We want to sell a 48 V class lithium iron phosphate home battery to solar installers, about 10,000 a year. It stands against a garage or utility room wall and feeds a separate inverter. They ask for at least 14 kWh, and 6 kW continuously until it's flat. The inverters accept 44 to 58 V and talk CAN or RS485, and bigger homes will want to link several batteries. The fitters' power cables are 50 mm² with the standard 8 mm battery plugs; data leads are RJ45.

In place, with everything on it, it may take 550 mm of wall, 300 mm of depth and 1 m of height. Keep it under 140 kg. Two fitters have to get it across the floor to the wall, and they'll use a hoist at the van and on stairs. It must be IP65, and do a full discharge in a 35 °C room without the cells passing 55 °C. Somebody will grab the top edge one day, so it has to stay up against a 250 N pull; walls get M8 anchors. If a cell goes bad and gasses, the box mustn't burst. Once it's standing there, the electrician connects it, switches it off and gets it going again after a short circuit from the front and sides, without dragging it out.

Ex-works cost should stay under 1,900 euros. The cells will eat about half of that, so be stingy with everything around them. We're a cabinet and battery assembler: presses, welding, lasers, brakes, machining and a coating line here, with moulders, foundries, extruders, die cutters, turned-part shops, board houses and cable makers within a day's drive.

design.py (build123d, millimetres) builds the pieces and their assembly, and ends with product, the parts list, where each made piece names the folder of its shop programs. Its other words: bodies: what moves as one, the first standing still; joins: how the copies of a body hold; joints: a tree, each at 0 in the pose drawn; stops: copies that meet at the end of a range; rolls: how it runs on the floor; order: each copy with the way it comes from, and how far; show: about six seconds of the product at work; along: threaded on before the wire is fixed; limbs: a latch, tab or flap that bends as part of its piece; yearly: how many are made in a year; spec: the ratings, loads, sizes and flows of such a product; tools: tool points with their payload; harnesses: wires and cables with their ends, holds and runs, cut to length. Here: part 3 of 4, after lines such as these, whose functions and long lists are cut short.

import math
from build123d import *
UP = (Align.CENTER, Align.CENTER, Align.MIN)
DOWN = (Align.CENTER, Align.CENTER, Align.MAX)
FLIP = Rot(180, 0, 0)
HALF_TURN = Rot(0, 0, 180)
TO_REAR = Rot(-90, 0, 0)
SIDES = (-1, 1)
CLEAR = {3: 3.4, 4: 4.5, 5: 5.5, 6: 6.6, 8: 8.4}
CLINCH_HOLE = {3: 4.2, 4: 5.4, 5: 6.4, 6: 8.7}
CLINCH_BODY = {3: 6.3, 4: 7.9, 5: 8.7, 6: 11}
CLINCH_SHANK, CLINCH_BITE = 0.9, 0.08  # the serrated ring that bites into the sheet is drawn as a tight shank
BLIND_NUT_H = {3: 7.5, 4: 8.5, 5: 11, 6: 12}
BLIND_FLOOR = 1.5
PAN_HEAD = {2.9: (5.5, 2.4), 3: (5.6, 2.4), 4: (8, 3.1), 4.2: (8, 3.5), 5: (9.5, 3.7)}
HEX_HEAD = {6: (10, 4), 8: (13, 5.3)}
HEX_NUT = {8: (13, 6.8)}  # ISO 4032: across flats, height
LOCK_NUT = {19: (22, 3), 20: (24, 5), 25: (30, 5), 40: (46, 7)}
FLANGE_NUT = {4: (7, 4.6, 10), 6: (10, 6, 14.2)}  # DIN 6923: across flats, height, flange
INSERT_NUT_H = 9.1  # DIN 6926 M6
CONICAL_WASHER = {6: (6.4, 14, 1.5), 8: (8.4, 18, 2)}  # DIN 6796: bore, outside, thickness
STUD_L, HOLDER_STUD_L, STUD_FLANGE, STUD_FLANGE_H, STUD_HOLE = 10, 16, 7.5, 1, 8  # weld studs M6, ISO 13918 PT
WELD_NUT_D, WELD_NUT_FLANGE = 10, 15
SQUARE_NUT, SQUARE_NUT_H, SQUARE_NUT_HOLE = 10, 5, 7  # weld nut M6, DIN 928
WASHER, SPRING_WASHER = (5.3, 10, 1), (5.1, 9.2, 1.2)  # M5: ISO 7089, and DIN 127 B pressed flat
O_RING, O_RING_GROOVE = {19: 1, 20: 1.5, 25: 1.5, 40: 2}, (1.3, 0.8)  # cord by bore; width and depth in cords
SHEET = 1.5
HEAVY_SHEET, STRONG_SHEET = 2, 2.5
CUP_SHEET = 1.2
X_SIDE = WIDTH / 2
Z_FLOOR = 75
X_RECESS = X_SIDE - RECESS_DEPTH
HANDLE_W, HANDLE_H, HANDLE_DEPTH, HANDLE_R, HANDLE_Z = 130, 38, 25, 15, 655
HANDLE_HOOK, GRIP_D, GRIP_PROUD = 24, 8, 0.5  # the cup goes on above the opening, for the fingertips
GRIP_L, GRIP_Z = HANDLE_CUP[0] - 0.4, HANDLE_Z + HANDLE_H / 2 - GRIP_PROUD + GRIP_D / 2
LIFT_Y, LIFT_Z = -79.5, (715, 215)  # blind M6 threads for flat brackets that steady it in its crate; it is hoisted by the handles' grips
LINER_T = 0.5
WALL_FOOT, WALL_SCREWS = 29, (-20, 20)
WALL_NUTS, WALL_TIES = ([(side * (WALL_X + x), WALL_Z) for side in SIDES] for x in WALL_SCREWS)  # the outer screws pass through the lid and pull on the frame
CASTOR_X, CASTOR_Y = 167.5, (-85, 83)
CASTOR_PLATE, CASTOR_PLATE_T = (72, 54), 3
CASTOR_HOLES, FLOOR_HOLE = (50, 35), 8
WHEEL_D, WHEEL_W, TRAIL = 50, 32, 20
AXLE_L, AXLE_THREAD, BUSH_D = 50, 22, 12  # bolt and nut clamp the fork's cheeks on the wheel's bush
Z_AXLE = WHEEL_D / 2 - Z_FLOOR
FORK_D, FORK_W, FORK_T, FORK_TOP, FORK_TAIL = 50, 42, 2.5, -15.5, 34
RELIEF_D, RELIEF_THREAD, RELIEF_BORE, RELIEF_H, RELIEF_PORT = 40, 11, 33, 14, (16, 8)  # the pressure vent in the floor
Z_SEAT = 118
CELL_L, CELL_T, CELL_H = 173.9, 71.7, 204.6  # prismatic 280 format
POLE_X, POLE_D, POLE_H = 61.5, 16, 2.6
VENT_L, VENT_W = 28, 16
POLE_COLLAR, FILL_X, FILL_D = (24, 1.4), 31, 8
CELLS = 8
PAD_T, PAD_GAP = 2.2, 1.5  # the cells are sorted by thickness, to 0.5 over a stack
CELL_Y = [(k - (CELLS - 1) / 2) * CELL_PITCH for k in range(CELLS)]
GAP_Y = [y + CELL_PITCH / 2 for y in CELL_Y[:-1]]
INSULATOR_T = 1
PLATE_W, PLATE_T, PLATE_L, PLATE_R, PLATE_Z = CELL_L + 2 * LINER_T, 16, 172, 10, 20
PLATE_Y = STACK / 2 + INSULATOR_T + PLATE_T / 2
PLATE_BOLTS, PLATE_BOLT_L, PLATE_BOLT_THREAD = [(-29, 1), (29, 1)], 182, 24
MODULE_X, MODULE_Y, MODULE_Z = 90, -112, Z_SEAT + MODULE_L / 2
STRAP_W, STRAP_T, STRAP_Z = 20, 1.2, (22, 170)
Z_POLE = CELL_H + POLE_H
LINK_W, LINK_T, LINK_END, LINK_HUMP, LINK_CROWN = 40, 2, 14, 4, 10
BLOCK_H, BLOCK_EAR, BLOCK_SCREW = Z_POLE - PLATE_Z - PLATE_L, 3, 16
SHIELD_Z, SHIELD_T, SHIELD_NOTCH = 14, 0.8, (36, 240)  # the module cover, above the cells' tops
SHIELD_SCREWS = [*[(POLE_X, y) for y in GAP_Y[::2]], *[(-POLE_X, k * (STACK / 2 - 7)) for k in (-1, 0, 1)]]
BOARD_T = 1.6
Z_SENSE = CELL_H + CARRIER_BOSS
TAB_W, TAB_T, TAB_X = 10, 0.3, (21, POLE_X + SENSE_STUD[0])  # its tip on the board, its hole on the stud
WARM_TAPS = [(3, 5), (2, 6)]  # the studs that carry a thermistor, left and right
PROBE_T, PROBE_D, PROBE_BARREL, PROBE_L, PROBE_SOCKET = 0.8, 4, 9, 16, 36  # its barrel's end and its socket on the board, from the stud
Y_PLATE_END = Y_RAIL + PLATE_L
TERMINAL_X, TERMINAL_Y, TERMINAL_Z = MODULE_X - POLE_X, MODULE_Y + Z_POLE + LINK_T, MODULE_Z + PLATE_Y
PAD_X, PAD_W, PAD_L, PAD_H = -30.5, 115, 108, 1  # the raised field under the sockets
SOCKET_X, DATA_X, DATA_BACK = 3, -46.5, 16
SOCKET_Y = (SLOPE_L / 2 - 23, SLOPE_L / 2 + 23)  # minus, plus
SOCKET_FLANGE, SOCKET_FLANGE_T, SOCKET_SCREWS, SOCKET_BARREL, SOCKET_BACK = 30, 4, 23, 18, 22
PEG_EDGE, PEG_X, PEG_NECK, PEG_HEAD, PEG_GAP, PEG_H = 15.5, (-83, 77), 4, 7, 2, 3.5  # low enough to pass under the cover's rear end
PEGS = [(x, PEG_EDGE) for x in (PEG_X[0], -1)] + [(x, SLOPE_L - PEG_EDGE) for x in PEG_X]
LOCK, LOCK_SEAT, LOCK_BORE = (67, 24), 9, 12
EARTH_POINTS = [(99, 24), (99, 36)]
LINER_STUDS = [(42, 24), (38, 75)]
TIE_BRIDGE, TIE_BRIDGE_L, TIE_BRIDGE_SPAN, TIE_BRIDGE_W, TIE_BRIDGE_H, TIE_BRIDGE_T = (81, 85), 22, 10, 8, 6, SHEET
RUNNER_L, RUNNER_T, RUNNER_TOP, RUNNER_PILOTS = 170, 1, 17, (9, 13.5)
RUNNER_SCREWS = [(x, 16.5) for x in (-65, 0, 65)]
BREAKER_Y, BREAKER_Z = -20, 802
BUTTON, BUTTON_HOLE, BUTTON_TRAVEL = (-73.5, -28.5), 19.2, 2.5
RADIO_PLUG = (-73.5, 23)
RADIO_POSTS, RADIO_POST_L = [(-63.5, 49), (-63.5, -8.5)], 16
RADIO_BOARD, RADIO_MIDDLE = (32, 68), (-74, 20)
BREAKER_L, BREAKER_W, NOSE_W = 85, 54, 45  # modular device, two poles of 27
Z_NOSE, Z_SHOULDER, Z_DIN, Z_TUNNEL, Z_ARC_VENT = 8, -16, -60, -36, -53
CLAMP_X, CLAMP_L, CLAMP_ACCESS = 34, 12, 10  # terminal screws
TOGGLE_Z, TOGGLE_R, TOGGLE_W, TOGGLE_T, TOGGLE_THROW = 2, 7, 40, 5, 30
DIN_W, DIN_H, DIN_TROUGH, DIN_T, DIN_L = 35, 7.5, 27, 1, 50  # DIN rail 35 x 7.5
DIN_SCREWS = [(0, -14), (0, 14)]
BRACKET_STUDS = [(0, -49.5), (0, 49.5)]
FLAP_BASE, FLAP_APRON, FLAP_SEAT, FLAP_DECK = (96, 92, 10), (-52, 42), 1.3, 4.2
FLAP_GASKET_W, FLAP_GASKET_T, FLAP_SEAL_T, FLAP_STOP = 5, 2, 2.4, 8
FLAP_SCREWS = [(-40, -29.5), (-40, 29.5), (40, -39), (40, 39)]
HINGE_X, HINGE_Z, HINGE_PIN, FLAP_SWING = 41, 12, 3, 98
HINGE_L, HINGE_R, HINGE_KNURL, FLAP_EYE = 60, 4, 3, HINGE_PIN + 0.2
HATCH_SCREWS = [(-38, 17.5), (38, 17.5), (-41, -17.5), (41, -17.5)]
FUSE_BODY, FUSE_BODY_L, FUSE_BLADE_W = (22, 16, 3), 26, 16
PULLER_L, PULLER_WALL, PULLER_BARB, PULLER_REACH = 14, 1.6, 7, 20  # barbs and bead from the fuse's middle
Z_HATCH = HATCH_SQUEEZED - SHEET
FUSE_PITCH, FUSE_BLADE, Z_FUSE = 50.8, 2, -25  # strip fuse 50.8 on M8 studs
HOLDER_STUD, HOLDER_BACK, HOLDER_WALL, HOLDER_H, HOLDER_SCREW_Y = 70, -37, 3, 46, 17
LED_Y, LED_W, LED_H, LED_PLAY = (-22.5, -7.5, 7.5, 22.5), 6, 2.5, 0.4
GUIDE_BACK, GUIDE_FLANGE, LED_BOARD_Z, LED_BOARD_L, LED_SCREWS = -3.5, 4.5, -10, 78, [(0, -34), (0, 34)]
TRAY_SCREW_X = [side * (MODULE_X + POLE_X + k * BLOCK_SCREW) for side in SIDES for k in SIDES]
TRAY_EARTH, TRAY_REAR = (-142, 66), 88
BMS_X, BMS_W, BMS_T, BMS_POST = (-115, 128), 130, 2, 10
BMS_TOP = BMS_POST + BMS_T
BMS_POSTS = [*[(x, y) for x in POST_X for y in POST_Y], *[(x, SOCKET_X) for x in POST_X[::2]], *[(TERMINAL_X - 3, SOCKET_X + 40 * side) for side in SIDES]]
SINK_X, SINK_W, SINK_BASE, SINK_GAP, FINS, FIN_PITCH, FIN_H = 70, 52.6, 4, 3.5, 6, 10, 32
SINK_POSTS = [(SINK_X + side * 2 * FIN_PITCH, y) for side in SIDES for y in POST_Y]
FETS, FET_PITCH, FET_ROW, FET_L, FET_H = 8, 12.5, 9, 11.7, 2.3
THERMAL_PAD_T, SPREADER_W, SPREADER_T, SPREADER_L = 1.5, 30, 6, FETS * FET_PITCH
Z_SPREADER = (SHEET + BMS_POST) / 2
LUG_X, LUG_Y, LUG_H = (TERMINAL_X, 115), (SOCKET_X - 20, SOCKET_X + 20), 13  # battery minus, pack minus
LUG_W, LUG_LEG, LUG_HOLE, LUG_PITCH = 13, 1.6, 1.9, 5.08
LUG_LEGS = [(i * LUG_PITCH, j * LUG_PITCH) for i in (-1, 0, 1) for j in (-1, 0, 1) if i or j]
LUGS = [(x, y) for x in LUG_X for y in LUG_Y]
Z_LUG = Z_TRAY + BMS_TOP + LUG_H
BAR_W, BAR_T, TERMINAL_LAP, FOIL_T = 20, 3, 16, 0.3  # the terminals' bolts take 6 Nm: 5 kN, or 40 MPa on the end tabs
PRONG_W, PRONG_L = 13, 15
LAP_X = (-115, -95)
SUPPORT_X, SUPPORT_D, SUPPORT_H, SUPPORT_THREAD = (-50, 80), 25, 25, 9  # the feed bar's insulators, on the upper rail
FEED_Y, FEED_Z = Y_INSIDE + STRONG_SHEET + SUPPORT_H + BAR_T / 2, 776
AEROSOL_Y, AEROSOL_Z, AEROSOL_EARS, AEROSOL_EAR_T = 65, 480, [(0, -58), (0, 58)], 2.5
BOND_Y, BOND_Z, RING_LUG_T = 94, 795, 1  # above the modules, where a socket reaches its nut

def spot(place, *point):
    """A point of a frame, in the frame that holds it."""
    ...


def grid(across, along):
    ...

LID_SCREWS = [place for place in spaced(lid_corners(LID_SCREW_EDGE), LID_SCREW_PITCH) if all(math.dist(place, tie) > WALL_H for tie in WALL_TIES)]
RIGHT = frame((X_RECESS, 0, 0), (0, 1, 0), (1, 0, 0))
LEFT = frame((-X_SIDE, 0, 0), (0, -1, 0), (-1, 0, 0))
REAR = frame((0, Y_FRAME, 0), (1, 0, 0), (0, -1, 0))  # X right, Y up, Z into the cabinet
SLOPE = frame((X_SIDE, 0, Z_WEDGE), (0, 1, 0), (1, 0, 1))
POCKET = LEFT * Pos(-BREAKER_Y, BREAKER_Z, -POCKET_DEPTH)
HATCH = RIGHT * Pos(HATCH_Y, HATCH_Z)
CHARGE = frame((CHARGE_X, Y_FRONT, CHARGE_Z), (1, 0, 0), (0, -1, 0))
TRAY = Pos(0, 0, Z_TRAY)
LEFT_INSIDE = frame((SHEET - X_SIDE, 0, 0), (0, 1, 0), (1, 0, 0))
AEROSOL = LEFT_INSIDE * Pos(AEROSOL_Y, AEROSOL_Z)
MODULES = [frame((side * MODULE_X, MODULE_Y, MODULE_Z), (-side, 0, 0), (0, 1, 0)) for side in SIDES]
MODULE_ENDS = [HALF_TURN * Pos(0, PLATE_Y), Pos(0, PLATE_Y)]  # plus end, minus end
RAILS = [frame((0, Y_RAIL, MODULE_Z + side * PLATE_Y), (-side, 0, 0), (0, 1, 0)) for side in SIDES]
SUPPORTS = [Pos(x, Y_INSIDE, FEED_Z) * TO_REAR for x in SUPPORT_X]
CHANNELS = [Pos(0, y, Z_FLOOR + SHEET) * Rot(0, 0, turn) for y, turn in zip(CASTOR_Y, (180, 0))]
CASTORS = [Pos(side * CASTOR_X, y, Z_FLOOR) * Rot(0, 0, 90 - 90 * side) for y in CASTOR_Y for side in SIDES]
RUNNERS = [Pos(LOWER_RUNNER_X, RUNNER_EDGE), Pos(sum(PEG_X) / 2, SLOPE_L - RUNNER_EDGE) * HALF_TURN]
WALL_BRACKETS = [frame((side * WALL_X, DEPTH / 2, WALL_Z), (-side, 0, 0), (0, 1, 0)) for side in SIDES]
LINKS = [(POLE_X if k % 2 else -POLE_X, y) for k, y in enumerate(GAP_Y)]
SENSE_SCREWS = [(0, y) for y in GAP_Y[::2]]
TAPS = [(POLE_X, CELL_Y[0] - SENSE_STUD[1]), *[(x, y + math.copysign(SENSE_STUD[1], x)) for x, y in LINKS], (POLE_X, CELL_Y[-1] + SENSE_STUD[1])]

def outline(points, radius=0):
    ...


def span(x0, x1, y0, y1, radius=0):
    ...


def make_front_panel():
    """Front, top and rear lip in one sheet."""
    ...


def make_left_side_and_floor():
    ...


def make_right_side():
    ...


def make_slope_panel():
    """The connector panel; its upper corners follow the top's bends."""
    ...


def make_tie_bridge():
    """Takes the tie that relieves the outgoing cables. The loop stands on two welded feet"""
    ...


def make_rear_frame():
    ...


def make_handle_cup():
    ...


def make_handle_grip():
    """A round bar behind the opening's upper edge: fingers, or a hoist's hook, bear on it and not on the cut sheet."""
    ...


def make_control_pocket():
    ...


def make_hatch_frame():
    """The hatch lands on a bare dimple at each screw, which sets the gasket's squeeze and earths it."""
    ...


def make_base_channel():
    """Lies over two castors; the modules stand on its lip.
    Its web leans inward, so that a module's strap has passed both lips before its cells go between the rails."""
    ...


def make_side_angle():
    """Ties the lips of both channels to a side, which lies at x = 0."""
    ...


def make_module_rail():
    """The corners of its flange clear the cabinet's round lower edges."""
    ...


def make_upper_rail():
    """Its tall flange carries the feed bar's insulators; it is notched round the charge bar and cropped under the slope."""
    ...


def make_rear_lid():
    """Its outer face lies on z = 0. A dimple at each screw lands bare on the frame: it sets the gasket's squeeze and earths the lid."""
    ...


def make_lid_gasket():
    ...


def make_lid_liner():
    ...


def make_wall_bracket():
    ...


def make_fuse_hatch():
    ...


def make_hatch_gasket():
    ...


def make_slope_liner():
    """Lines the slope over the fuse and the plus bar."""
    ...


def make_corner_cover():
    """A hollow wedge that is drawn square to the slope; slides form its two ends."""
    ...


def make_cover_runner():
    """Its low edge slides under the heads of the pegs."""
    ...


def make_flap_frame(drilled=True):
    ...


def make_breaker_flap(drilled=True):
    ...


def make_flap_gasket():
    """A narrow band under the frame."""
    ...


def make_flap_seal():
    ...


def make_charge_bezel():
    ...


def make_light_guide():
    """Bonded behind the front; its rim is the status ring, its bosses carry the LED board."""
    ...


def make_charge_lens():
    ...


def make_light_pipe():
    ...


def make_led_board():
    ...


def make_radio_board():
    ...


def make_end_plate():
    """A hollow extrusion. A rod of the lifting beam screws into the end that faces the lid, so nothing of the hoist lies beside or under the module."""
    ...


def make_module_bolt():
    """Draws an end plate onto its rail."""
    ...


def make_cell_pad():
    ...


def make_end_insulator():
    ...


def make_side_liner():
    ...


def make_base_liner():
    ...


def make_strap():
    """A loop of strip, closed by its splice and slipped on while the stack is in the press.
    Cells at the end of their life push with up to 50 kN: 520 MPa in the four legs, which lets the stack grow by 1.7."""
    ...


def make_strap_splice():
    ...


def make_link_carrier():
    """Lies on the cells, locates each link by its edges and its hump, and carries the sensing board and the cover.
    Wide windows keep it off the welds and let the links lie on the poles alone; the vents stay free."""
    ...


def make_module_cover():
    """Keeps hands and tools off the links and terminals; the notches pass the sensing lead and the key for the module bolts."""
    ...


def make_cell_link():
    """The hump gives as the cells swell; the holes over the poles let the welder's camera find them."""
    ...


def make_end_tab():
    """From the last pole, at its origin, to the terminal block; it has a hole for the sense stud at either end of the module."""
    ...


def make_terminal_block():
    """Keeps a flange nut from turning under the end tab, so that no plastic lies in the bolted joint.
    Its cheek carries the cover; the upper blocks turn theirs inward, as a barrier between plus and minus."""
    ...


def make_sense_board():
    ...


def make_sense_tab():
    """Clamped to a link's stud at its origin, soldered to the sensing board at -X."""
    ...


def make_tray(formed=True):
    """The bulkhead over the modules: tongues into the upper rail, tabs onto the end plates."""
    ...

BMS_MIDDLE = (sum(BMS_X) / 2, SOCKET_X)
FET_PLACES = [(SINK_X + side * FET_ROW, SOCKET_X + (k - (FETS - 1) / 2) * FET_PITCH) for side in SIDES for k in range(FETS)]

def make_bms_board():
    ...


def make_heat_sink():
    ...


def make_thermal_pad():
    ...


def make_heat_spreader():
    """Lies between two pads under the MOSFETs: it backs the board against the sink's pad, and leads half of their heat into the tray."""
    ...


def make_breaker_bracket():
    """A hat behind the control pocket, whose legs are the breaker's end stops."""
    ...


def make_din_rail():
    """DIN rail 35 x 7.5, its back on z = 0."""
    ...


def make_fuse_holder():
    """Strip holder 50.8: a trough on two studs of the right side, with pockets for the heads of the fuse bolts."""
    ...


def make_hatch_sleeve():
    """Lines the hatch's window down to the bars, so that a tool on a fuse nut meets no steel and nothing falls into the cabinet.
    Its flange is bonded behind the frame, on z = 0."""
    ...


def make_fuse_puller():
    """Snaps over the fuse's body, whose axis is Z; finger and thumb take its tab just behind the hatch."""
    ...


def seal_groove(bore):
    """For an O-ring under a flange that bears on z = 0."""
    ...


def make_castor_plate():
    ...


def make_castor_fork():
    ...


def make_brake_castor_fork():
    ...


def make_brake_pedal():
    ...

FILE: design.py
def make_castor_wheel():
    with BuildPart() as wheel:
        Cylinder(WHEEL_D / 2, WHEEL_W)
        fillet(wheel.edges().filter_by(GeomType.CIRCLE), 3)
        with Locations((0, 0, -WHEEL_W / 2), (0, 0, WHEEL_W / 2)):
            Cylinder(WHEEL_D / 2 - 6, 2, mode=Mode.SUBTRACT)
        Cylinder(9, FORK_W - 2 * FORK_T - 0.4)
        Hole(BUSH_D / 2 + 0.05)
    return wheel.part


def make_cell():
    with BuildPart() as cell:
        with BuildSketch():
            RectangleRounded(CELL_L, CELL_T, 3)
        extrude(amount=CELL_H)
        with BuildSketch(Plane.XY.offset(CELL_H)):
            SlotOverall(VENT_L, VENT_W)
            with Locations((FILL_X, 0)):  # welded filling plug
                Circle(FILL_D / 2)
        extrude(amount=-1, mode=Mode.SUBTRACT)
        with Locations((-POLE_X, 0, CELL_H), (POLE_X, 0, CELL_H)):
            Cylinder(POLE_D / 2, POLE_H, align=UP)
            Cylinder(POLE_COLLAR[0] / 2, POLE_COLLAR[1], align=UP)
    return cell.part


def make_breaker():
    """A modular device with a DIN foot; screws clamp the prongs in its tunnel terminals, and each pole's arc chute vents behind them."""
    with BuildPart() as case:
        with BuildSketch(Plane.XZ):
            add(span(-BREAKER_L / 2, BREAKER_L / 2, Z_DIN - 5.5, Z_SHOULDER, 2))
            add(span(-NOSE_W / 2, NOSE_W / 2, Z_DIN, Z_NOSE, 1))
            add(span(-16, 16, Z_DIN - 6, Z_DIN), mode=Mode.SUBTRACT)
            add(span(-DIN_W / 2 - 0.1, DIN_W / 2 + 0.1, Z_DIN - 1.2, Z_DIN), mode=Mode.SUBTRACT)
        extrude(amount=BREAKER_W / 2, both=True)
        with Locations(*[(x, y, Z_TUNNEL) for x, y in grid(BREAKER_L, BREAKER_W / 2)]):
            Box(2 * PRONG_L + 1, PRONG_W + 0.4, BAR_T, mode=Mode.SUBTRACT)
        with Locations(*[(x, y, Z_SHOULDER) for x, y in grid(2 * CLAMP_X, BREAKER_W / 2)]):
            Hole(4, Z_SHOULDER - Z_TUNNEL)
        with Locations(*[(x, y, Z_ARC_VENT) for x, y in grid(BREAKER_L, BREAKER_W / 2)]):
            with GridLocations(0, 4, 1, 5):
                Box(6, 2, 10, mode=Mode.SUBTRACT)
        with BuildSketch(Plane.XZ):  # seam between the poles
            add(span(-BREAKER_L, BREAKER_L, Z_DIN + 1, Z_NOSE))
            add(span(0.5 - BREAKER_L / 2, BREAKER_L / 2 - 0.5, Z_DIN, Z_SHOULDER - 0.5, 1.5), mode=Mode.SUBTRACT)
            add(span(0.5 - NOSE_W / 2, NOSE_W / 2 - 0.5, Z_DIN, Z_NOSE - 0.5), mode=Mode.SUBTRACT)
        extrude(amount=0.25, both=True, mode=Mode.SUBTRACT)
        with BuildSketch(Plane.XZ):  # room for the toggle
            with Locations((0, TOGGLE_Z)):
                Circle(TOGGLE_R + 0.1)
                for turn in (-TOGGLE_THROW, 0, TOGGLE_THROW):
                    Rectangle(TOGGLE_T, 20, align=(Align.CENTER, Align.MIN), rotation=turn)
        extrude(amount=TOGGLE_W / 2 + 0.1, both=True, mode=Mode.SUBTRACT)
    return case.part


def make_breaker_toggle():
    with BuildPart() as toggle:
        with BuildSketch(Plane.XZ):
            Circle(TOGGLE_R)
            add(span(-TOGGLE_T / 2, TOGGLE_T / 2, 0, 19, 1.5))
        extrude(amount=TOGGLE_W / 2, both=True)
    return toggle.part


def make_button_body():
    with BuildPart() as body:
        Cylinder(11, 2, align=UP)
        chamfer(body.edges().sort_by(Axis.Z)[-1], 0.8)
        add(seal_groove(19), mode=Mode.SUBTRACT)
        Cylinder(9.5, 16, align=DOWN)
        Cylinder(8.5, 30, align=DOWN)
        with Locations((0, 0, -30)):
            with GridLocations(3.5, 0, 4, 1):
                Box(0.5, 2.8, 7, align=DOWN)
        with Locations((0, 0, 2)):
            CounterBoreHole(7.35, 8.45, 0.25, 2.5 + BUTTON_TRAVEL)
    return body.part


def make_button_cap():
    with BuildPart() as cap:
        with Locations((0, 0, -0.5)):
            Cylinder(7.25, 2.8, align=UP)
        fillet(cap.edges().sort_by(Axis.Z)[-1], 0.25)
    return cap.part


def make_radio_plug():
    with BuildPart() as plug:
        Cylinder(15.5, 4, align=UP)
        fillet(plug.edges().sort_by(Axis.Z)[-1], 1.5)
        add(seal_groove(25), mode=Mode.SUBTRACT)
        Cylinder(12.5, 10, align=DOWN)
        Cylinder(10, 10, align=DOWN, mode=Mode.SUBTRACT)
        with BuildSketch(Plane.XY.offset(4)):
            SlotOverall(16, 2.5, rotation=90)
        extrude(amount=-2, mode=Mode.SUBTRACT)
    return plug.part


def make_vent():
    """It breathes through a membrane. At 40 mbar the membrane's sprung seat lifts, and the six ports pass 40 litres a second at 50 mbar."""
    with BuildPart() as vent:
        add(hexagon(LOCK_NUT[RELIEF_D][0], RELIEF_H))
        Cylinder(RELIEF_D / 2 + 7, 3, align=UP)
        add(seal_groove(RELIEF_D), mode=Mode.SUBTRACT)
        Cylinder(RELIEF_D / 2, RELIEF_THREAD, align=DOWN)
        with Locations((0, 0, RELIEF_H - 2)):
            Cylinder(RELIEF_BORE / 2, RELIEF_H + RELIEF_THREAD, align=DOWN, mode=Mode.SUBTRACT)
            with PolarLocations(RELIEF_D / 2, 6, start_angle=30):
                Box(RELIEF_D / 2, *RELIEF_PORT, align=DOWN, mode=Mode.SUBTRACT)
    return vent.part


def make_power_socket():
    with BuildPart() as socket:
        with BuildSketch():
            RectangleRounded(SOCKET_FLANGE, SOCKET_FLANGE, 3.5)
            with Locations(*grid(SOCKET_SCREWS, SOCKET_SCREWS)):
                Circle(CLEAR[3] / 2, mode=Mode.SUBTRACT)
        extrude(amount=SOCKET_FLANGE_T)
        with BuildSketch(Plane.XZ):  # shroud with the groove for the plug's latch
            add(outline([(0, 0), (11.5, 0), (11.5, 12), (9.5, 12), (9.5, 15), (11, 15), (11, 18), (9.5, 21), (9.5, 26), (0, 26)]))
        revolve(axis=Axis.Z)
        add(seal_groove(20), mode=Mode.SUBTRACT)
        Cylinder(SOCKET_BARREL / 2, SOCKET_BACK - 2, align=DOWN)
        Hole(7)
    return socket.part


def make_power_contact():
    with BuildPart() as contact:
        with BuildSketch(Plane.XZ):
            add(outline([(4, -SOCKET_BACK), (8.5, -SOCKET_BACK), (8.5, 2 - SOCKET_BACK), (7, 2 - SOCKET_BACK), (7, 2), (4, 2), (4, 21), (3, 22), (0, 22),
                         (0, 14 - SOCKET_BACK), (4, 14 - SOCKET_BACK)]))
        revolve(axis=Axis.Z)
    return contact.part


def make_data_socket():
    with BuildPart() as socket:
        with BuildSketch(Plane.XZ):
            add(outline([(0, -DATA_BACK), (8.5, -DATA_BACK), (8.5, -11), (10, -11), (10, 0), (13.5, 0), (13.5, 3), (11, 3), (11, 5), (12.5, 5), (12.5, 15), (10, 17), (10, 24), (8, 24),
                         (8, 26), (10, 26), (10, 33), (7, 36), (3, 36), (3, 33), (0, 33)]))
        revolve(axis=Axis.Z)
        add(seal_groove(20), mode=Mode.SUBTRACT)
        with Locations((0, 0, 10)):  # grip on the coupling ring
            with PolarLocations(13, 12):
                Cylinder(1.2, 10, mode=Mode.SUBTRACT)
    return socket.part


def make_fuse():
    with BuildPart() as fuse:
        with BuildSketch():
            RectangleRounded(FUSE_PITCH + 18, FUSE_BLADE_W, 5)
            with Locations((-FUSE_PITCH / 2, 0), (FUSE_PITCH / 2, 0)):
                Circle(4.35, mode=Mode.SUBTRACT)
        extrude(amount=FUSE_BLADE)
        with BuildSketch(Plane.YZ):
            with Locations((0, FUSE_BLADE / 2)):
                RectangleRounded(*FUSE_BODY)
        extrude(amount=FUSE_BODY_L / 2, both=True)
    return fuse.part


def make_thermistor():
    """Potted in the barrel of a ring lug; its leads leave toward +Y."""
    with BuildPart() as probe:
        with BuildSketch():
            Circle(FLANGE_NUT[4][2] / 2 - 1)
            add(span(-PROBE_D / 2, PROBE_D / 2, 0, PROBE_L - PROBE_BARREL / 2))
            Circle(CLEAR[4] / 2, mode=Mode.SUBTRACT)
        extrude(amount=PROBE_T)
        with Locations(Pos(0, PROBE_L, (PROBE_D + PROBE_T / 2) / 2) * TO_REAR):
            Cylinder(PROBE_D / 2, PROBE_BARREL, align=DOWN)
    return probe.part


def make_extinguisher():
    with BuildPart() as can:
        with BuildSketch():
            RectangleRounded(56, 96, 8)
        extrude(amount=22)
        fillet(can.edges().group_by(Axis.Z)[-1], 3)
        with BuildSketch():
            RectangleRounded(20, 2 * AEROSOL_EARS[1][1] + 18, 4)
            with Locations(*AEROSOL_EARS):
                Circle(STUD_HOLE / 2, mode=Mode.SUBTRACT)
        extrude(amount=AEROSOL_EAR_T)
        with Locations(*[Pos(28, y, 10) * Rot(0, 90, 0) for y in range(-30, 31, 15)]):  # nozzles
            Hole(2.5, 4)
    return can.part


def make_bar_insulator():
    with BuildPart() as post:
        Cylinder(0.4 * SUPPORT_D, SUPPORT_H, align=UP)
        with BuildSketch(Plane.XY.offset(SUPPORT_H / 2)):
            RegularPolygon(SUPPORT_D / 2, 8)
        extrude(amount=0.2 * SUPPORT_H, both=True)
        with Locations((0, 0, 0), (0, 0, SUPPORT_H)):
            Cylinder(3, 2 * SUPPORT_THREAD, mode=Mode.SUBTRACT)
    return post.part


def make_mosfet():
    """TOLL, JEDEC MO-299: the gate's lead and the source's seven at -X, the drain's tab at +X."""
    with BuildPart() as package:
        Box(10.4, 9.9, FET_H, align=UP)
        with BuildSketch():
            Rectangle(FET_L / 2, 9.8, align=(Align.MIN, Align.CENTER))
            with GridLocations(0, 1.2, 1, 8):
                Rectangle(FET_L / 2, 0.8, align=(Align.MAX, Align.CENTER))
        extrude(amount=0.5)
    return package.part


def make_board_terminal():
    with BuildPart() as terminal:
        Box(LUG_W, LUG_W, LUG_H, align=UP)
        Hole(3)
        with Locations(*LUG_LEGS):
            Cylinder(LUG_LEG / 2, 3.5, align=DOWN)
    return terminal.part


# ---------------------------------------------------------------- Fasteners


def hexagon(flats, height):
    with BuildPart() as prism:
        Cylinder(flats / math.sqrt(3) + 0.01, height, align=UP)
        chamfer(prism.edges().filter_by(GeomType.CIRCLE), flats / 15)
        with BuildSketch():
            RegularPolygon(flats / 2, 6, major_radius=False)
        extrude(amount=height, mode=Mode.INTERSECT)
    return prism.part


def shank(d, length):
    with BuildPart() as rod:
        Cylinder(d / 2, length, align=DOWN)
        chamfer(rod.edges().sort_by(Axis.Z)[0], min(0.12 * d, 0.6))
    return rod.part


def cross_recess(d):
    with BuildPart() as recess:
        Box(d, d / 5, d / 2, align=DOWN)
        Box(d / 5, d, d / 2, align=DOWN)
        Cone(d / 5, 0.49 * d, d / 2, align=DOWN, mode=Mode.INTERSECT)
    return recess.part


def pan_head(d):
    across, high = PAN_HEAD[d]
    with BuildPart() as head:
        Cylinder(across / 2, high, align=UP)
        fillet(head.edges().sort_by(Axis.Z)[-1], high / 2)
        add(Pos(0, 0, high) * cross_recess(d), mode=Mode.SUBTRACT)
    return head.part


def make_pan_screw(d, length):
    with BuildPart() as screw:
        add(pan_head(d))
        add(shank(d, length))
    return screw.part


def make_tapping_screw(d, length):
    with BuildPart() as screw:
        add(pan_head(d))
        with BuildSketch(Plane.XZ):
            add(outline([(0, 0), (0, -length), (d / 10, -length), (d / 2, 0.8 * d - length), (d / 2, 0)]))
        revolve(axis=Axis.Z)
    return screw.part


def make_castor_screw():
    with BuildPart() as screw:
        add(shank(6, 12))
        Cone(3, 6.72, 3.72, align=DOWN)
        with BuildSketch():
            RegularPolygon(2, 6, major_radius=False)
        extrude(amount=-2.4, mode=Mode.SUBTRACT)
    return screw.part


def make_lid_screw():
    with BuildPart() as screw:
        with BuildSketch(Plane.XZ):
            with BuildLine():
                Polyline((1.6, 2.2), (0, 2.2), (0, 0), (3.8, 0), (3.8, 0.4))
                RadiusArc((1.6, 2.2), (3.8, 0.4), 4.4)
            make_face()
        revolve(axis=Axis.Z)
        add(shank(4, 8))
        with BuildSketch(Plane.XY.offset(2.2)):
            RegularPolygon(1.25, 6, major_radius=False)
        extrude(amount=-1.5, mode=Mode.SUBTRACT)
    return screw.part


def make_hatch_screw():
    with BuildPart() as screw:
        add(shank(3, 8))
        Cone(1.5, 3.15, 1.65, align=DOWN)
        add(cross_recess(3.4), mode=Mode.SUBTRACT)
    return screw.part


def make_set_screw(d, length):
    with BuildPart() as screw:
        add(shank(d, length))
        with BuildSketch():
            RegularPolygon(d / 4, 6, major_radius=False)
        extrude(amount=-5, mode=Mode.SUBTRACT)
    return screw.part


def make_hex_bolt(d, length):
    with BuildPart() as bolt:
        add(hexagon(*HEX_HEAD[d]))
        add(shank(d, length))
    return bolt.part


def make_ring(bore, outside, height):
    with BuildPart() as ring:
        Cylinder(outside / 2, height, align=UP)
        Hole(bore / 2)
    return ring.part


def make_o_ring(bore):
    with BuildPart() as ring:
        Torus((bore + O_RING[bore]) / 2, O_RING[bore] / 2)
    return ring.part


def make_flange_nut(d):
    flats, height, flange = FLANGE_NUT[d]
    with BuildPart() as nut:
        add(hexagon(flats, height))
        Cylinder(flange / 2, d / 5, align=UP)
        Hole(d / 2)
    return nut.part


def make_insert_nut():
    """A flange nut with a nylon ring, which stays put at the low torque that a plastic foot bears."""
    with BuildPart() as nut:
        add(make_flange_nut(6))
        Cylinder(FLANGE_NUT[6][0] / 2 - 0.2, INSERT_NUT_H, align=UP)
        fillet(nut.edges().sort_by(Axis.Z)[-1], 0.8)
        Hole(3)
    return nut.part


def make_nut(d, flats, height):
    with BuildPart() as nut:
        add(hexagon(flats, height))
        Hole(d / 2)
    return nut.part


def make_combi_nut():
    """Its conical washer turns on it and can't come off."""
    with BuildPart() as nut:
        add(make_ring(*CONICAL_WASHER[8]))
        with Locations((0, 0, CONICAL_WASHER[8][2])):
            add(make_nut(8, *HEX_NUT[8]))
    return nut.part


def make_square_nut():
    with BuildPart() as nut:
        with BuildSketch():
            RectangleRounded(SQUARE_NUT, SQUARE_NUT, 1)
        extrude(amount=SQUARE_NUT_H)
        Hole(3)
    return nut.part


def make_clinch_nut(d):
    with BuildPart() as nut:
        Cylinder(CLINCH_BODY[d] / 2, d - 2, align=UP)
        Cylinder(CLINCH_HOLE[d] / 2, CLINCH_SHANK, align=DOWN)
        Hole(d / 2)
    return nut.part


def make_blind_nut(d):
    """A self-clinching nut with a closed end, which lets no water in."""
    with BuildPart() as nut:
        Cylinder(CLINCH_BODY[d] / 2, BLIND_NUT_H[d], align=UP)
        chamfer(nut.edges().sort_by(Axis.Z)[-1], 0.8)
        Cylinder((CLINCH_HOLE[d] + CLINCH_BITE) / 2, CLINCH_SHANK, align=DOWN)
        with Locations((0, 0, BLIND_NUT_H[d] - BLIND_FLOOR)):
            Cylinder(d / 2, BLIND_NUT_H[d], align=DOWN, mode=Mode.SUBTRACT)
    return nut.part


def make_blind_standoff(d, outside, length):
    """Open at z = 0, where its head is pressed flush into the sheet; closed at -Z."""
    with BuildPart() as standoff:
        Cylinder((outside + CLINCH_BITE) / 2, length, align=DOWN)
        Hole(d / 2, length - BLIND_FLOOR)
    return standoff.part


def make_weld_nut():
    with BuildPart() as nut:
        Cylinder(WELD_NUT_D / 2, BLIND_NUT_H[6], align=UP)
        chamfer(nut.edges().sort_by(Axis.Z)[-1], 0.8)
        Cylinder(WELD_NUT_FLANGE / 2, 2, align=UP)
        Cylinder(3, BLIND_NUT_H[6] - BLIND_FLOOR, align=UP, mode=Mode.SUBTRACT)
    return nut.part


def make_weld_stud(length):
    with BuildPart() as stud:
        Cylinder(STUD_FLANGE / 2, STUD_FLANGE_H, align=UP)
        add(FLIP * shank(6, length))
    return stud.part


def make_stud(d, length):
    with BuildPart() as stud:
        add(FLIP * shank(d, length))
    return stud.part


def make_hinge_pin():
    """Its straight knurl cuts 0.1 into the last lug; the teeth are drawn lower"""
    with BuildPart() as pin:
        add(make_stud(HINGE_PIN, HINGE_L))
        with BuildSketch(Plane.XY.offset(0.4)):
            Circle((HINGE_PIN + CLINCH_BITE) / 2)
            with PolarLocations(HINGE_PIN / 2 + 0.1, 18):
                Rectangle(0.3, 0.3, rotation=45, mode=Mode.SUBTRACT)
        extrude(amount=HINGE_KNURL)
    return pin.part


def make_cover_peg():
    with BuildPart() as peg:
        Cylinder((CLINCH_HOLE[4] + CLINCH_BITE) / 2, SHEET, align=DOWN)
        Cylinder(PEG_NECK / 2, PEG_GAP, align=UP)
        with Locations((0, 0, PEG_GAP)):
            Cylinder(PEG_HEAD / 2, PEG_H - PEG_GAP, align=UP)
        chamfer(peg.edges().sort_by(Axis.Z)[-1], 0.6)
    return peg.part


# ---------------------------------------------------------------- Assembly


def on(place, points, z=0, turn=Location()):
    """Places at the points of a frame, at one height."""
    return [place * Pos(x, y, z) * turn for x, y in points]


def in_modules(places):
    return [module * place for module in MODULES for place in places]


def way(place, *direction):
    return list(Vector(spot(place, *direction)) - place.position)


PLATE_ENDS = [end * Pos(0, 0, PLATE_Z + PLATE_L) for end in MODULE_ENDS]
BLOCKS = [Pos(POLE_X, side * PLATE_Y, PLATE_Z + PLATE_L) for side in SIDES]
TAP_PLACES = in_modules([Pos(0, y, Z_POLE + LINK_T) * Rot(0, 0, 180 * (x < 0)) * Pos(TAB_X[1], 0) for x, y in TAPS])
PROBED = [(CELLS + 1) * m + k for m, taps in enumerate(WARM_TAPS) for k in taps]
PROBES = [TAP_PLACES[k] * Pos(0, 0, TAB_T) for k in PROBED]
MODULE_BOLTS = in_modules([place for end in PLATE_ENDS for place in on(end, PLATE_BOLTS)])
SOCKETS = on(SLOPE, [(SOCKET_X, y) for y in SOCKET_Y], PAD_H)
DATA_SOCKETS = on(SLOPE, [(DATA_X, y) for y in SOCKET_Y], PAD_H)
SOCKET_HOLES = [place for socket in SOCKETS for place in on(socket, grid(SOCKET_SCREWS, SOCKET_SCREWS))]
CASTOR_SCREWS = [place for castor in CASTORS for place in on(castor, grid(*CASTOR_HOLES))]
AXLES = [castor * Pos(TRAIL, 0, Z_AXLE) * TO_REAR for castor in CASTORS]
WALL_HOLES = [bracket * Pos(x, 0) for bracket in WALL_BRACKETS for x in WALL_SCREWS]
FUSE_STUDS = [(side * FUSE_PITCH / 2, 0) for side in SIDES]
HOLDER_STUDS = [(side * HOLDER_STUD, 0) for side in SIDES]
IN_GROOVE = {bore: Pos(0, 0, cord * O_RING_GROOVE[1] / 2) for bore, cord in O_RING.items()}
VENT = Pos(0, CASTOR_Y[1], Z_FLOOR)
BOND = LEFT_INSIDE * Pos(BOND_Y, BOND_Z)
SUPPORT_JOINTS = [Pos(x, FEED_Y + BAR_T / 2, FEED_Z) * TO_REAR for x in SUPPORT_X]
BAR_JOINTS = [  # in pairs: feed bar, minus bar, battery minus bar, inlet fork, upper terminals, bridge
    *[Pos(x, FEED_Y + BAR_T / 2, FEED_Z) * TO_REAR for x in LAP_X],
    *[Pos(x, y, Z_LUG + BAR_T) for x in LUG_X[::-1] for y in LUG_Y],
    *[Pos(x, TERMINAL_Y + BAR_T, BREAKER_Z) * TO_REAR for x in LAP_X],
    *[Pos(side * TERMINAL_X, TERMINAL_Y + BAR_T, MODULE_Z + end * PLATE_Y) * TO_REAR for end in (1, -1) for side in SIDES],
]
SOCKET_JOINTS = [socket * Pos(0, 0, -SOCKET_BACK - BAR_T) * FLIP for socket in SOCKETS]

if __name__ == "__main__":
    channel, handle, wall_bracket = make_base_channel(), make_handle_cup(), make_wall_bracket()
    side_angle, runner, pipe, peg = make_side_angle(), make_cover_runner(), make_light_pipe(), make_cover_peg()
    plate, fork, brake_fork, pedal = make_castor_plate(), make_castor_fork(), make_brake_castor_fork(), make_brake_pedal()
    wheel, bush, axle, nut = make_castor_wheel(), make_ring(8.1, BUSH_D, FORK_W - 2 * FORK_T), make_hex_bolt(8, AXLE_L), make_nut(8, *HEX_NUT[8])
    cell, pad, insulator, end_plate, module_cover = make_cell(), make_cell_pad(), make_end_insulator(), make_end_plate(), make_module_cover()
    side_liner, base_liner, strap, splice, carrier = make_side_liner(), make_base_liner(), make_strap(), make_strap_splice(), make_link_carrier()
    link, end_tab, block, sense_board, sense_tab = make_cell_link(), make_end_tab(), make_terminal_block(), make_sense_board(), make_sense_tab()
    power_socket, contact, data_socket = make_power_socket(), make_power_contact(), make_data_socket()
    mosfet, board_terminal = make_mosfet(), make_board_terminal()
    pan = {size: make_pan_screw(*size) for size in ((3, 6), (3, 10), (3, 16), (4, 6), (4, 10), (5, 10), (5, 12), (5, 16))}
    tapping = {size: make_tapping_screw(*size) for size in ((2.9, 8), (2.9, 9.5), (4.2, 16))}
    lid_screw, castor_screw, hatch_screw = make_lid_screw(), make_castor_screw(), make_hatch_screw()
    module_bolt, clamp_screw, bolt = make_module_bolt(), make_set_screw(8, CLAMP_L), {d: make_hex_bolt(d, 16) for d in HEX_HEAD}
    conical = {d: make_ring(*sizes) for d, sizes in CONICAL_WASHER.items()}
    washer, o_ring = make_ring(*WASHER), {bore: make_o_ring(bore) for bore in O_RING}
    bar_insulator, insulator_stud, insulator_bolt = make_bar_insulator(), make_stud(6, 10), make_hex_bolt(6, 12)
    blind_nut, clinch_nut = {d: make_blind_nut(d) for d in BLIND_NUT_H}, {d: make_clinch_nut(d) for d in (4, 6)}
    flange_nut, lock_nut = {d: make_flange_nut(d) for d in FLANGE_NUT}, {d: make_nut(d, *sizes) for d, sizes in LOCK_NUT.items()}
    radio_post = make_blind_standoff(3, CLINCH_HOLE[4], RADIO_POST_L)
    standoff, spacer = make_ring(3, CLINCH_HOLE[3], BMS_POST), make_ring(3.2, 6, SINK_GAP)

    weld_nut, weld_stud, clinch_stud, spring_washer = make_weld_nut(), make_weld_stud(STUD_L), make_stud(4, 10), make_ring(*SPRING_WASHER)
    holder_stud, holder_nut = make_weld_stud(HOLDER_STUD_L), make_insert_nut()
    grip, square_nut, combi_nut, thermistor, thermal_pad = make_handle_grip(), make_square_nut(), make_combi_nut(), make_thermistor(), make_thermal_pad()

    assembly = Compound(children=[
        Location() * make_front_panel(),  # Front panel-1
        Location() * make_left_side_and_floor(),  # Left side and floor-1
        Location() * make_right_side(),  # Right side-1
        SLOPE * make_slope_panel(),  # Slope panel-1
        SLOPE * Pos(*TIE_BRIDGE) * Rot(0, 0, 90) * make_tie_bridge(),  # Tie bridge-1
        REAR * make_rear_frame(),  # Rear frame-1
        *[side * Pos(0, HANDLE_Z + HANDLE_HOOK / 2, -SHEET) * handle for side in (LEFT, RIGHT)],  # Handle cup
        *[side * Pos(0, GRIP_Z, -SHEET - GRIP_D / 2) * grip for side in (LEFT, RIGHT)],  # Handle grip
        POCKET * make_control_pocket(),  # Control pocket-1
        HATCH * Pos(0, 0, -SHEET - HEAVY_SHEET) * make_hatch_frame(),  # Hatch frame-1
        *[place * channel for place in CHANNELS],  # Base channel
        *[place * side_angle for place in (Pos(SHEET - X_SIDE, 0, Z_SEAT), Pos(X_RECESS - SHEET, 0, Z_SEAT) * HALF_TURN)],  # Side angle
        RAILS[0] * make_module_rail(),  # Module rail-1
        RAILS[1] * make_upper_rail(),  # Upper rail-1
        *[place * Pos(0, 0, -SHEET) * FLIP * weld_nut for place in (LEFT * Pos(-LIFT_Y, LIFT_Z[0]), *on(RIGHT, [(LIFT_Y, z) for z in LIFT_Z]))],  # Lifting thread
        *[place * holder_stud for place in on(HATCH, HOLDER_STUDS, -SHEET, FLIP)],  # Holder stud
        *[place * weld_stud for place in (*on(AEROSOL, AEROSOL_EARS), BOND)],  # Weld stud
        *[place * Pos(0, 0, SHEET + HEAVY_SHEET) * blind_nut[6] for place in CASTOR_SCREWS],  # Castor nut
        *[place * Pos(0, 0, -PLATE_L - STRONG_SHEET) * FLIP * square_nut for place in MODULE_BOLTS],  # Rail nut
        *[place * blind_nut[4] for place in on(REAR, LID_SCREWS, SHEET)],  # Lid nut
        *[place * blind_nut[3] for place in on(HATCH, HATCH_SCREWS, Z_HATCH - HEAVY_SHEET, FLIP)],  # Hatch nut
        *[place * blind_nut[4] for place in on(POCKET, FLAP_SCREWS, -CUP_SHEET, FLIP)],  # Flap nut
        *[place * radio_post for place in on(POCKET, RADIO_POSTS, -RADIO_POST_L, FLIP)],  # Radio post
        *[place * Pos(0, 0, -SHEET) * FLIP * blind_nut[3] for place in SOCKET_HOLES],  # Socket nut
        *[place * blind_nut[5] for place in on(SLOPE, [LOCK, *EARTH_POINTS], -SHEET, FLIP)],  # Slope nut
        *[place * peg for place in on(SLOPE, PEGS)],  # Cover peg
        *[place * clinch_stud for place in (*on(POCKET, BRACKET_STUDS, 0, FLIP), *on(SLOPE, LINER_STUDS, 0, FLIP), TRAY * Pos(*TRAY_EARTH))],  # Clinch stud
        *[place * insulator_stud for place in SUPPORTS],  # Insulator stud

        *[place * plate for place in CASTORS[:2]],  # Castor plate
        *[place * fork for place in CASTORS[:2]],  # Castor fork
        *[place * wheel for place in AXLES[:2]],  # Castor wheel
        *[place * Pos(0, 0, FORK_T - FORK_W / 2) * bush for place in AXLES[:2]],  # Castor bush
        *[place * FLIP * Pos(0, 0, FORK_W / 2) * axle for place in AXLES[:2]],  # Castor axle
        *[place * Pos(0, 0, FORK_W / 2) * nut for place in AXLES[:2]],  # Castor axle nut
        *[place * plate for place in CASTORS[2:]],  # Brake castor plate
        *[place * brake_fork for place in CASTORS[2:]],  # Brake castor fork
        *[place * wheel for place in AXLES[2:]],  # Brake castor wheel
        *[place * Pos(0, 0, FORK_T - FORK_W / 2) * bush for place in AXLES[2:]],  # Brake castor bush
        *[place * FLIP * Pos(0, 0, FORK_W / 2) * axle for place in AXLES[2:]],  # Brake castor axle
        *[place * Pos(0, 0, FORK_W / 2) * nut for place in AXLES[2:]],  # Brake castor axle nut
        *[place * pedal for place in CASTORS[2:]],  # Brake castor pedal
        *[place * Pos(0, 0, -CASTOR_PLATE_T) * FLIP * castor_screw for place in CASTOR_SCREWS],  # Castor screw
        VENT * FLIP * make_vent(),  # Pressure vent-1
        VENT * FLIP * IN_GROOVE[RELIEF_D] * o_ring[RELIEF_D],  # Vent seal-1
        VENT * Pos(0, 0, SHEET + HEAVY_SHEET) * lock_nut[RELIEF_D],  # Vent nut-1

        REAR * Pos(0, 0, -SHEET) * make_lid_gasket(),  # Lid gasket-1
        REAR * Pos(0, 0, -2 * SHEET) * make_rear_lid(),  # Rear lid-1
        REAR * Pos(0, MODULE_Z, -SHEET) * make_lid_liner(),  # Lid liner-1
        *[place * lid_screw for place in on(REAR, LID_SCREWS, -SHEET, FLIP)],  # Lid screw
        *[place * wall_bracket for place in WALL_BRACKETS],  # Wall bracket
        *[place * blind_nut[5] for place in on(REAR, WALL_NUTS, -SHEET) + on(REAR, WALL_TIES, SHEET)],  # Wall bracket nut
        *[place * Pos(0, 0, STRONG_SHEET) * pan[5, 12] for place in WALL_HOLES],  # Wall bracket screw

        SLOPE * make_corner_cover(),  # Corner cover-1
        *[SLOPE * place * runner for place in RUNNERS],  # Cover runner
        *[hole * tapping[2.9, 8] for place in RUNNERS for hole in on(SLOPE * place, RUNNER_SCREWS, RUNNER_TOP - RUNNER_T, FLIP)],  # Runner screw
        SLOPE * Pos(*LOCK, LOCK_SEAT) * pan[5, 16],  # Cover screw-1
        SOCKETS[0] * power_socket,  # Minus socket-1
        SOCKETS[0] * contact,  # Minus contact-1
        SOCKETS[1] * power_socket,  # Plus socket-1
        SOCKETS[1] * contact,  # Plus contact-1
        *[place * Pos(0, 0, SOCKET_FLANGE_T) * pan[3, 10] for place in SOCKET_HOLES],  # Socket screw
        *[place * data_socket for place in DATA_SOCKETS],  # Data socket
        *[place * Pos(0, 0, -SHEET) * FLIP * lock_nut[20] for place in DATA_SOCKETS],  # Data socket nut
        *[place * IN_GROOVE[20] * o_ring[20] for place in SOCKETS + DATA_SOCKETS],  # Socket seal
        *[place * washer for place in on(SLOPE, EARTH_POINTS)],  # Earth washer
        *[place * spring_washer for place in on(SLOPE, EARTH_POINTS, WASHER[2])],  # Earth spring washer
        *[place * pan[5, 10] for place in on(SLOPE, EARTH_POINTS, WASHER[2] + SPRING_WASHER[2])],  # Earth screw
        SLOPE * Pos(0, 0, -SHEET - LINER_T) * make_slope_liner(),  # Slope liner-1
        *[place * flange_nut[4] for place in on(SLOPE, LINER_STUDS, -SHEET - LINER_T, FLIP)],  # Liner nut

        HATCH * Pos(0, 0, -SHEET) * make_hatch_gasket(),  # Hatch gasket-1
        HATCH * Pos(0, 0, Z_HATCH) * make_fuse_hatch(),  # Fuse hatch-1
        *[place * hatch_screw for place in on(HATCH, HATCH_SCREWS, Z_HATCH + SHEET)],  # Hatch screw
        HATCH * Pos(0, 0, -SHEET - HEAVY_SHEET) * Rot(0, 180, 0) * make_hatch_sleeve(),  # Hatch sleeve-1
        HATCH * make_fuse_holder(),  # Fuse holder-1
        *[place * holder_nut for place in on(HATCH, HOLDER_STUDS, -SHEET - HOLDER_WALL, FLIP)],  # Holder nut
        *[place * bolt[8] for place in on(HATCH, FUSE_STUDS, Z_FUSE - BAR_T, FLIP)],  # Fuse bolt
        *[HATCH * Pos(x, HOLDER_SCREW_Y, Z_FUSE) * tapping[2.9, 9.5] for x, _ in FUSE_STUDS],  # Holder screw
        HATCH * Pos(0, 0, Z_FUSE) * make_fuse(),  # Fuse-1
        HATCH * Pos(-PULLER_L / 2, 0, Z_FUSE + FUSE_BLADE / 2) * Plane.YZ.location * make_fuse_puller(),  # Fuse puller-1
        *[place * combi_nut for place in on(HATCH, FUSE_STUDS, Z_FUSE + FUSE_BLADE)],  # Fuse nut

        POCKET * Pos(0, 0, FLAP_SEAT - FLAP_GASKET_T) * make_flap_gasket(),  # Flap gasket-1
        POCKET * make_flap_frame(),  # Flap frame-1
        POCKET * Pos(0, 0, FLAP_DECK) * make_flap_seal(),  # Flap seal-1
        POCKET * make_breaker_flap(),  # Breaker flap-1
        POCKET * Pos(HINGE_X, -HINGE_L / 2, HINGE_Z) * TO_REAR * make_hinge_pin(),  # Hinge pin-1
        *[place * pan[4, 10] for place in on(POCKET, FLAP_SCREWS, FLAP_DECK)],  # Flap screw
        POCKET * make_breaker(),  # Breaker-1
        POCKET * Pos(0, 0, TOGGLE_Z) * Rot(0, TOGGLE_THROW, 0) * make_breaker_toggle(),  # Breaker toggle-1
        *[place * clamp_screw for place in on(POCKET, grid(2 * CLAMP_X, BREAKER_W / 2), Z_TUNNEL + BAR_T / 2 + CLAMP_L)],  # Breaker terminal screw
        POCKET * make_breaker_bracket(),  # Breaker bracket-1
        *[place * flange_nut[4] for place in on(POCKET, BRACKET_STUDS, -CUP_SHEET - SHEET, FLIP)],  # Breaker bracket nut
        POCKET * Pos(0, 0, Z_DIN - DIN_H) * make_din_rail(),  # DIN rail-1
        *[place * clinch_nut[4] for place in on(POCKET, DIN_SCREWS, Z_DIN - DIN_H + DIN_T)],  # DIN rail nut
        *[place * pan[4, 6] for place in on(POCKET, DIN_SCREWS, Z_DIN - DIN_H - SHEET, FLIP)],  # DIN rail screw
        POCKET * Pos(*BUTTON) * make_button_body(),  # Button body-1
        POCKET * Pos(*BUTTON) * make_button_cap(),  # Power button-1
        POCKET * Pos(*BUTTON) * IN_GROOVE[19] * o_ring[19],  # Button seal-1
        POCKET * Pos(*BUTTON, -CUP_SHEET) * FLIP * lock_nut[19],  # Button nut-1
        POCKET * Pos(*RADIO_PLUG) * make_radio_plug(),  # Radio plug-1
        POCKET * Pos(*RADIO_PLUG) * IN_GROOVE[25] * o_ring[25],  # Radio plug seal-1
        POCKET * Pos(*RADIO_PLUG, -CUP_SHEET) * FLIP * lock_nut[25],  # Radio plug nut-1
        POCKET * Pos(*RADIO_MIDDLE, -RADIO_POST_L - BOARD_T) * make_radio_board(),  # Radio board-1
        *[place * pan[3, 6] for place in on(POCKET, RADIO_POSTS, -RADIO_POST_L - BOARD_T, FLIP)],  # Radio screw

        CHARGE * make_charge_bezel(),  # Charge bezel-1
        CHARGE * make_light_guide(),  # Light guide-1
        CHARGE * Pos(0, 0, -SHEET) * make_charge_lens(),  # Charge lens-1
        *[CHARGE * Pos(0, y, GUIDE_BACK) * pipe for y in LED_Y],  # Light pipe
        CHARGE * Pos(0, 0, LED_BOARD_Z - BOARD_T) * make_led_board(),  # LED board-1
        *[place * tapping[2.9, 8] for place in on(CHARGE, LED_SCREWS, LED_BOARD_Z - BOARD_T, FLIP)],  # LED board screw
        AEROSOL * make_extinguisher(),  # Extinguisher-1
        *[place * flange_nut[6] for place in on(AEROSOL, AEROSOL_EARS, AEROSOL_EAR_T)],  # Extinguisher nut

        *[place * cell for place in in_modules([Pos(0, y) * Rot(0, 0, 180 * k) for k, y in enumerate(CELL_Y)])],  # Cell
        *[place * pad for place in in_modules([Pos(0, y - PAD_T / 2, CELL_H / 2) * TO_REAR for y in GAP_Y])],  # Cell pad
        *[place * Pos(0, -PLATE_T / 2 - INSULATOR_T, CELL_H / 2) * TO_REAR * insulator for place in in_modules(MODULE_ENDS)],  # End insulator
        *[place * Pos(0, 0, PLATE_Z) * end_plate for place in in_modules(MODULE_ENDS)],  # End plate
        *[place * side_liner for place in in_modules([Pos(side * CELL_L / 2, 0, CELL_H / 2) * Rot(0, 90 * side, 0) for side in SIDES])],  # Side liner
        *[place * FLIP * base_liner for place in MODULES],  # Base liner
        *[place * strap for place in in_modules([Pos(0, 0, z) for z in STRAP_Z])],  # Strap
        *[place * splice for place in in_modules([Pos(-PLATE_W / 2 - STRAP_T, 0, z + STRAP_W / 2) * Rot(0, -90, 0) for z in STRAP_Z])],  # Strap splice
        *[place * Rot(0, 0, 180 * (place.position.Z < MODULE_Z)) * block for place in in_modules(BLOCKS)],  # Terminal block
        *[place * Pos(0, 0, BLOCK_H) * FLIP * flange_nut[6] for place in in_modules(BLOCKS)],  # Terminal nut
        *[place * Pos(side * BLOCK_SCREW, 0, BLOCK_EAR) * tapping[4.2, 16] for place in in_modules(BLOCKS) for side in SIDES],  # Block screw
        *[place * Pos(0, 0, CELL_H) * carrier for place in MODULES],  # Link carrier
        *[place * link for place in in_modules([Pos(x, y, Z_POLE) * Rot(0, 0, 180 * (x < 0)) for x, y in LINKS])],  # Cell link
        *[place * end_tab for place in in_modules([Pos(POLE_X, CELL_Y[0], Z_POLE) * HALF_TURN, Pos(POLE_X, CELL_Y[-1], Z_POLE)])],  # End tab
        MODULES[0] * Pos(0, 0, Z_SENSE) * sense_board,  # Left sensing board-1
        MODULES[1] * Pos(0, 0, Z_SENSE) * sense_board,  # Right sensing board-1
        *[place * Pos(0, 0, -LINK_T) * clinch_stud for place in TAP_PLACES],  # Sense stud
        *[place * sense_tab for place in TAP_PLACES],  # Sense tab
        *[place * thermistor for place in PROBES],  # Cell thermistor
        *[place * Pos(0, 0, TAB_T + PROBE_T * (k in PROBED)) * flange_nut[4] for k, place in enumerate(TAP_PLACES)],  # Sense nut
        *[place * tapping[2.9, 8] for module in MODULES for place in on(module, SENSE_SCREWS, Z_SENSE + BOARD_T)],  # Sensing board screw
        *[place * Pos(0, 0, CELL_H + SHIELD_Z) * module_cover for place in MODULES],  # Module cover
        *[place * tapping[2.9, 8] for module in MODULES for place in on(module, SHIELD_SCREWS, CELL_H + SHIELD_Z + SHIELD_T)],  # Module cover screw
        *[place * conical[6] for place in MODULE_BOLTS],  # Module washer
        *[place * Pos(0, 0, CONICAL_WASHER[6][2]) * module_bolt for place in MODULE_BOLTS],  # Module bolt

        TRAY * make_tray(),  # Tray-1
        *[Pos(x, Y_PLATE_END + SHEET, TERMINAL_Z) * TO_REAR * tapping[4.2, 16] for x in TRAY_SCREW_X],  # Tray screw
        BOND * Pos(0, 0, STUD_FLANGE_H + RING_LUG_T) * flange_nut[6],  # Earth nut-1
        TRAY * Pos(*TRAY_EARTH, SHEET + RING_LUG_T) * flange_nut[4],  # Tray earth nut-1
        *[place * standoff for place in on(TRAY, BMS_POSTS + SINK_POSTS)],  # Board standoff
        TRAY * Pos(*BMS_MIDDLE, BMS_POST) * make_bms_board(),  # BMS board-1
        *[place * pan[3, 6] for place in on(TRAY, BMS_POSTS, BMS_TOP)],  # BMS screw
        *[place * mosfet for place in on(TRAY, FET_PLACES[:FETS], BMS_TOP) + on(TRAY, FET_PLACES[FETS:], BMS_TOP, HALF_TURN)],  # MOSFET
        *[place * board_terminal for place in on(TRAY, LUGS, BMS_TOP)],  # Board terminal
        *[TRAY * Pos(SINK_X, SOCKET_X, z) * thermal_pad for z in (BMS_TOP + SINK_GAP - THERMAL_PAD_T, SHEET, Z_SPREADER + SPREADER_T / 2)],  # Thermal pad
        TRAY * Pos(SINK_X, SOCKET_X, Z_SPREADER) * make_heat_spreader(),  # Heat spreader-1
        *[place * spacer for place in on(TRAY, SINK_POSTS, BMS_TOP)],  # Sink spacer
        TRAY * Pos(SINK_X, SOCKET_X, BMS_TOP + SINK_GAP) * make_heat_sink(),  # Heat sink-1
        *[place * pan[3, 16] for place in on(TRAY, SINK_POSTS, BMS_TOP + SINK_GAP + SINK_BASE)],  # Sink screw
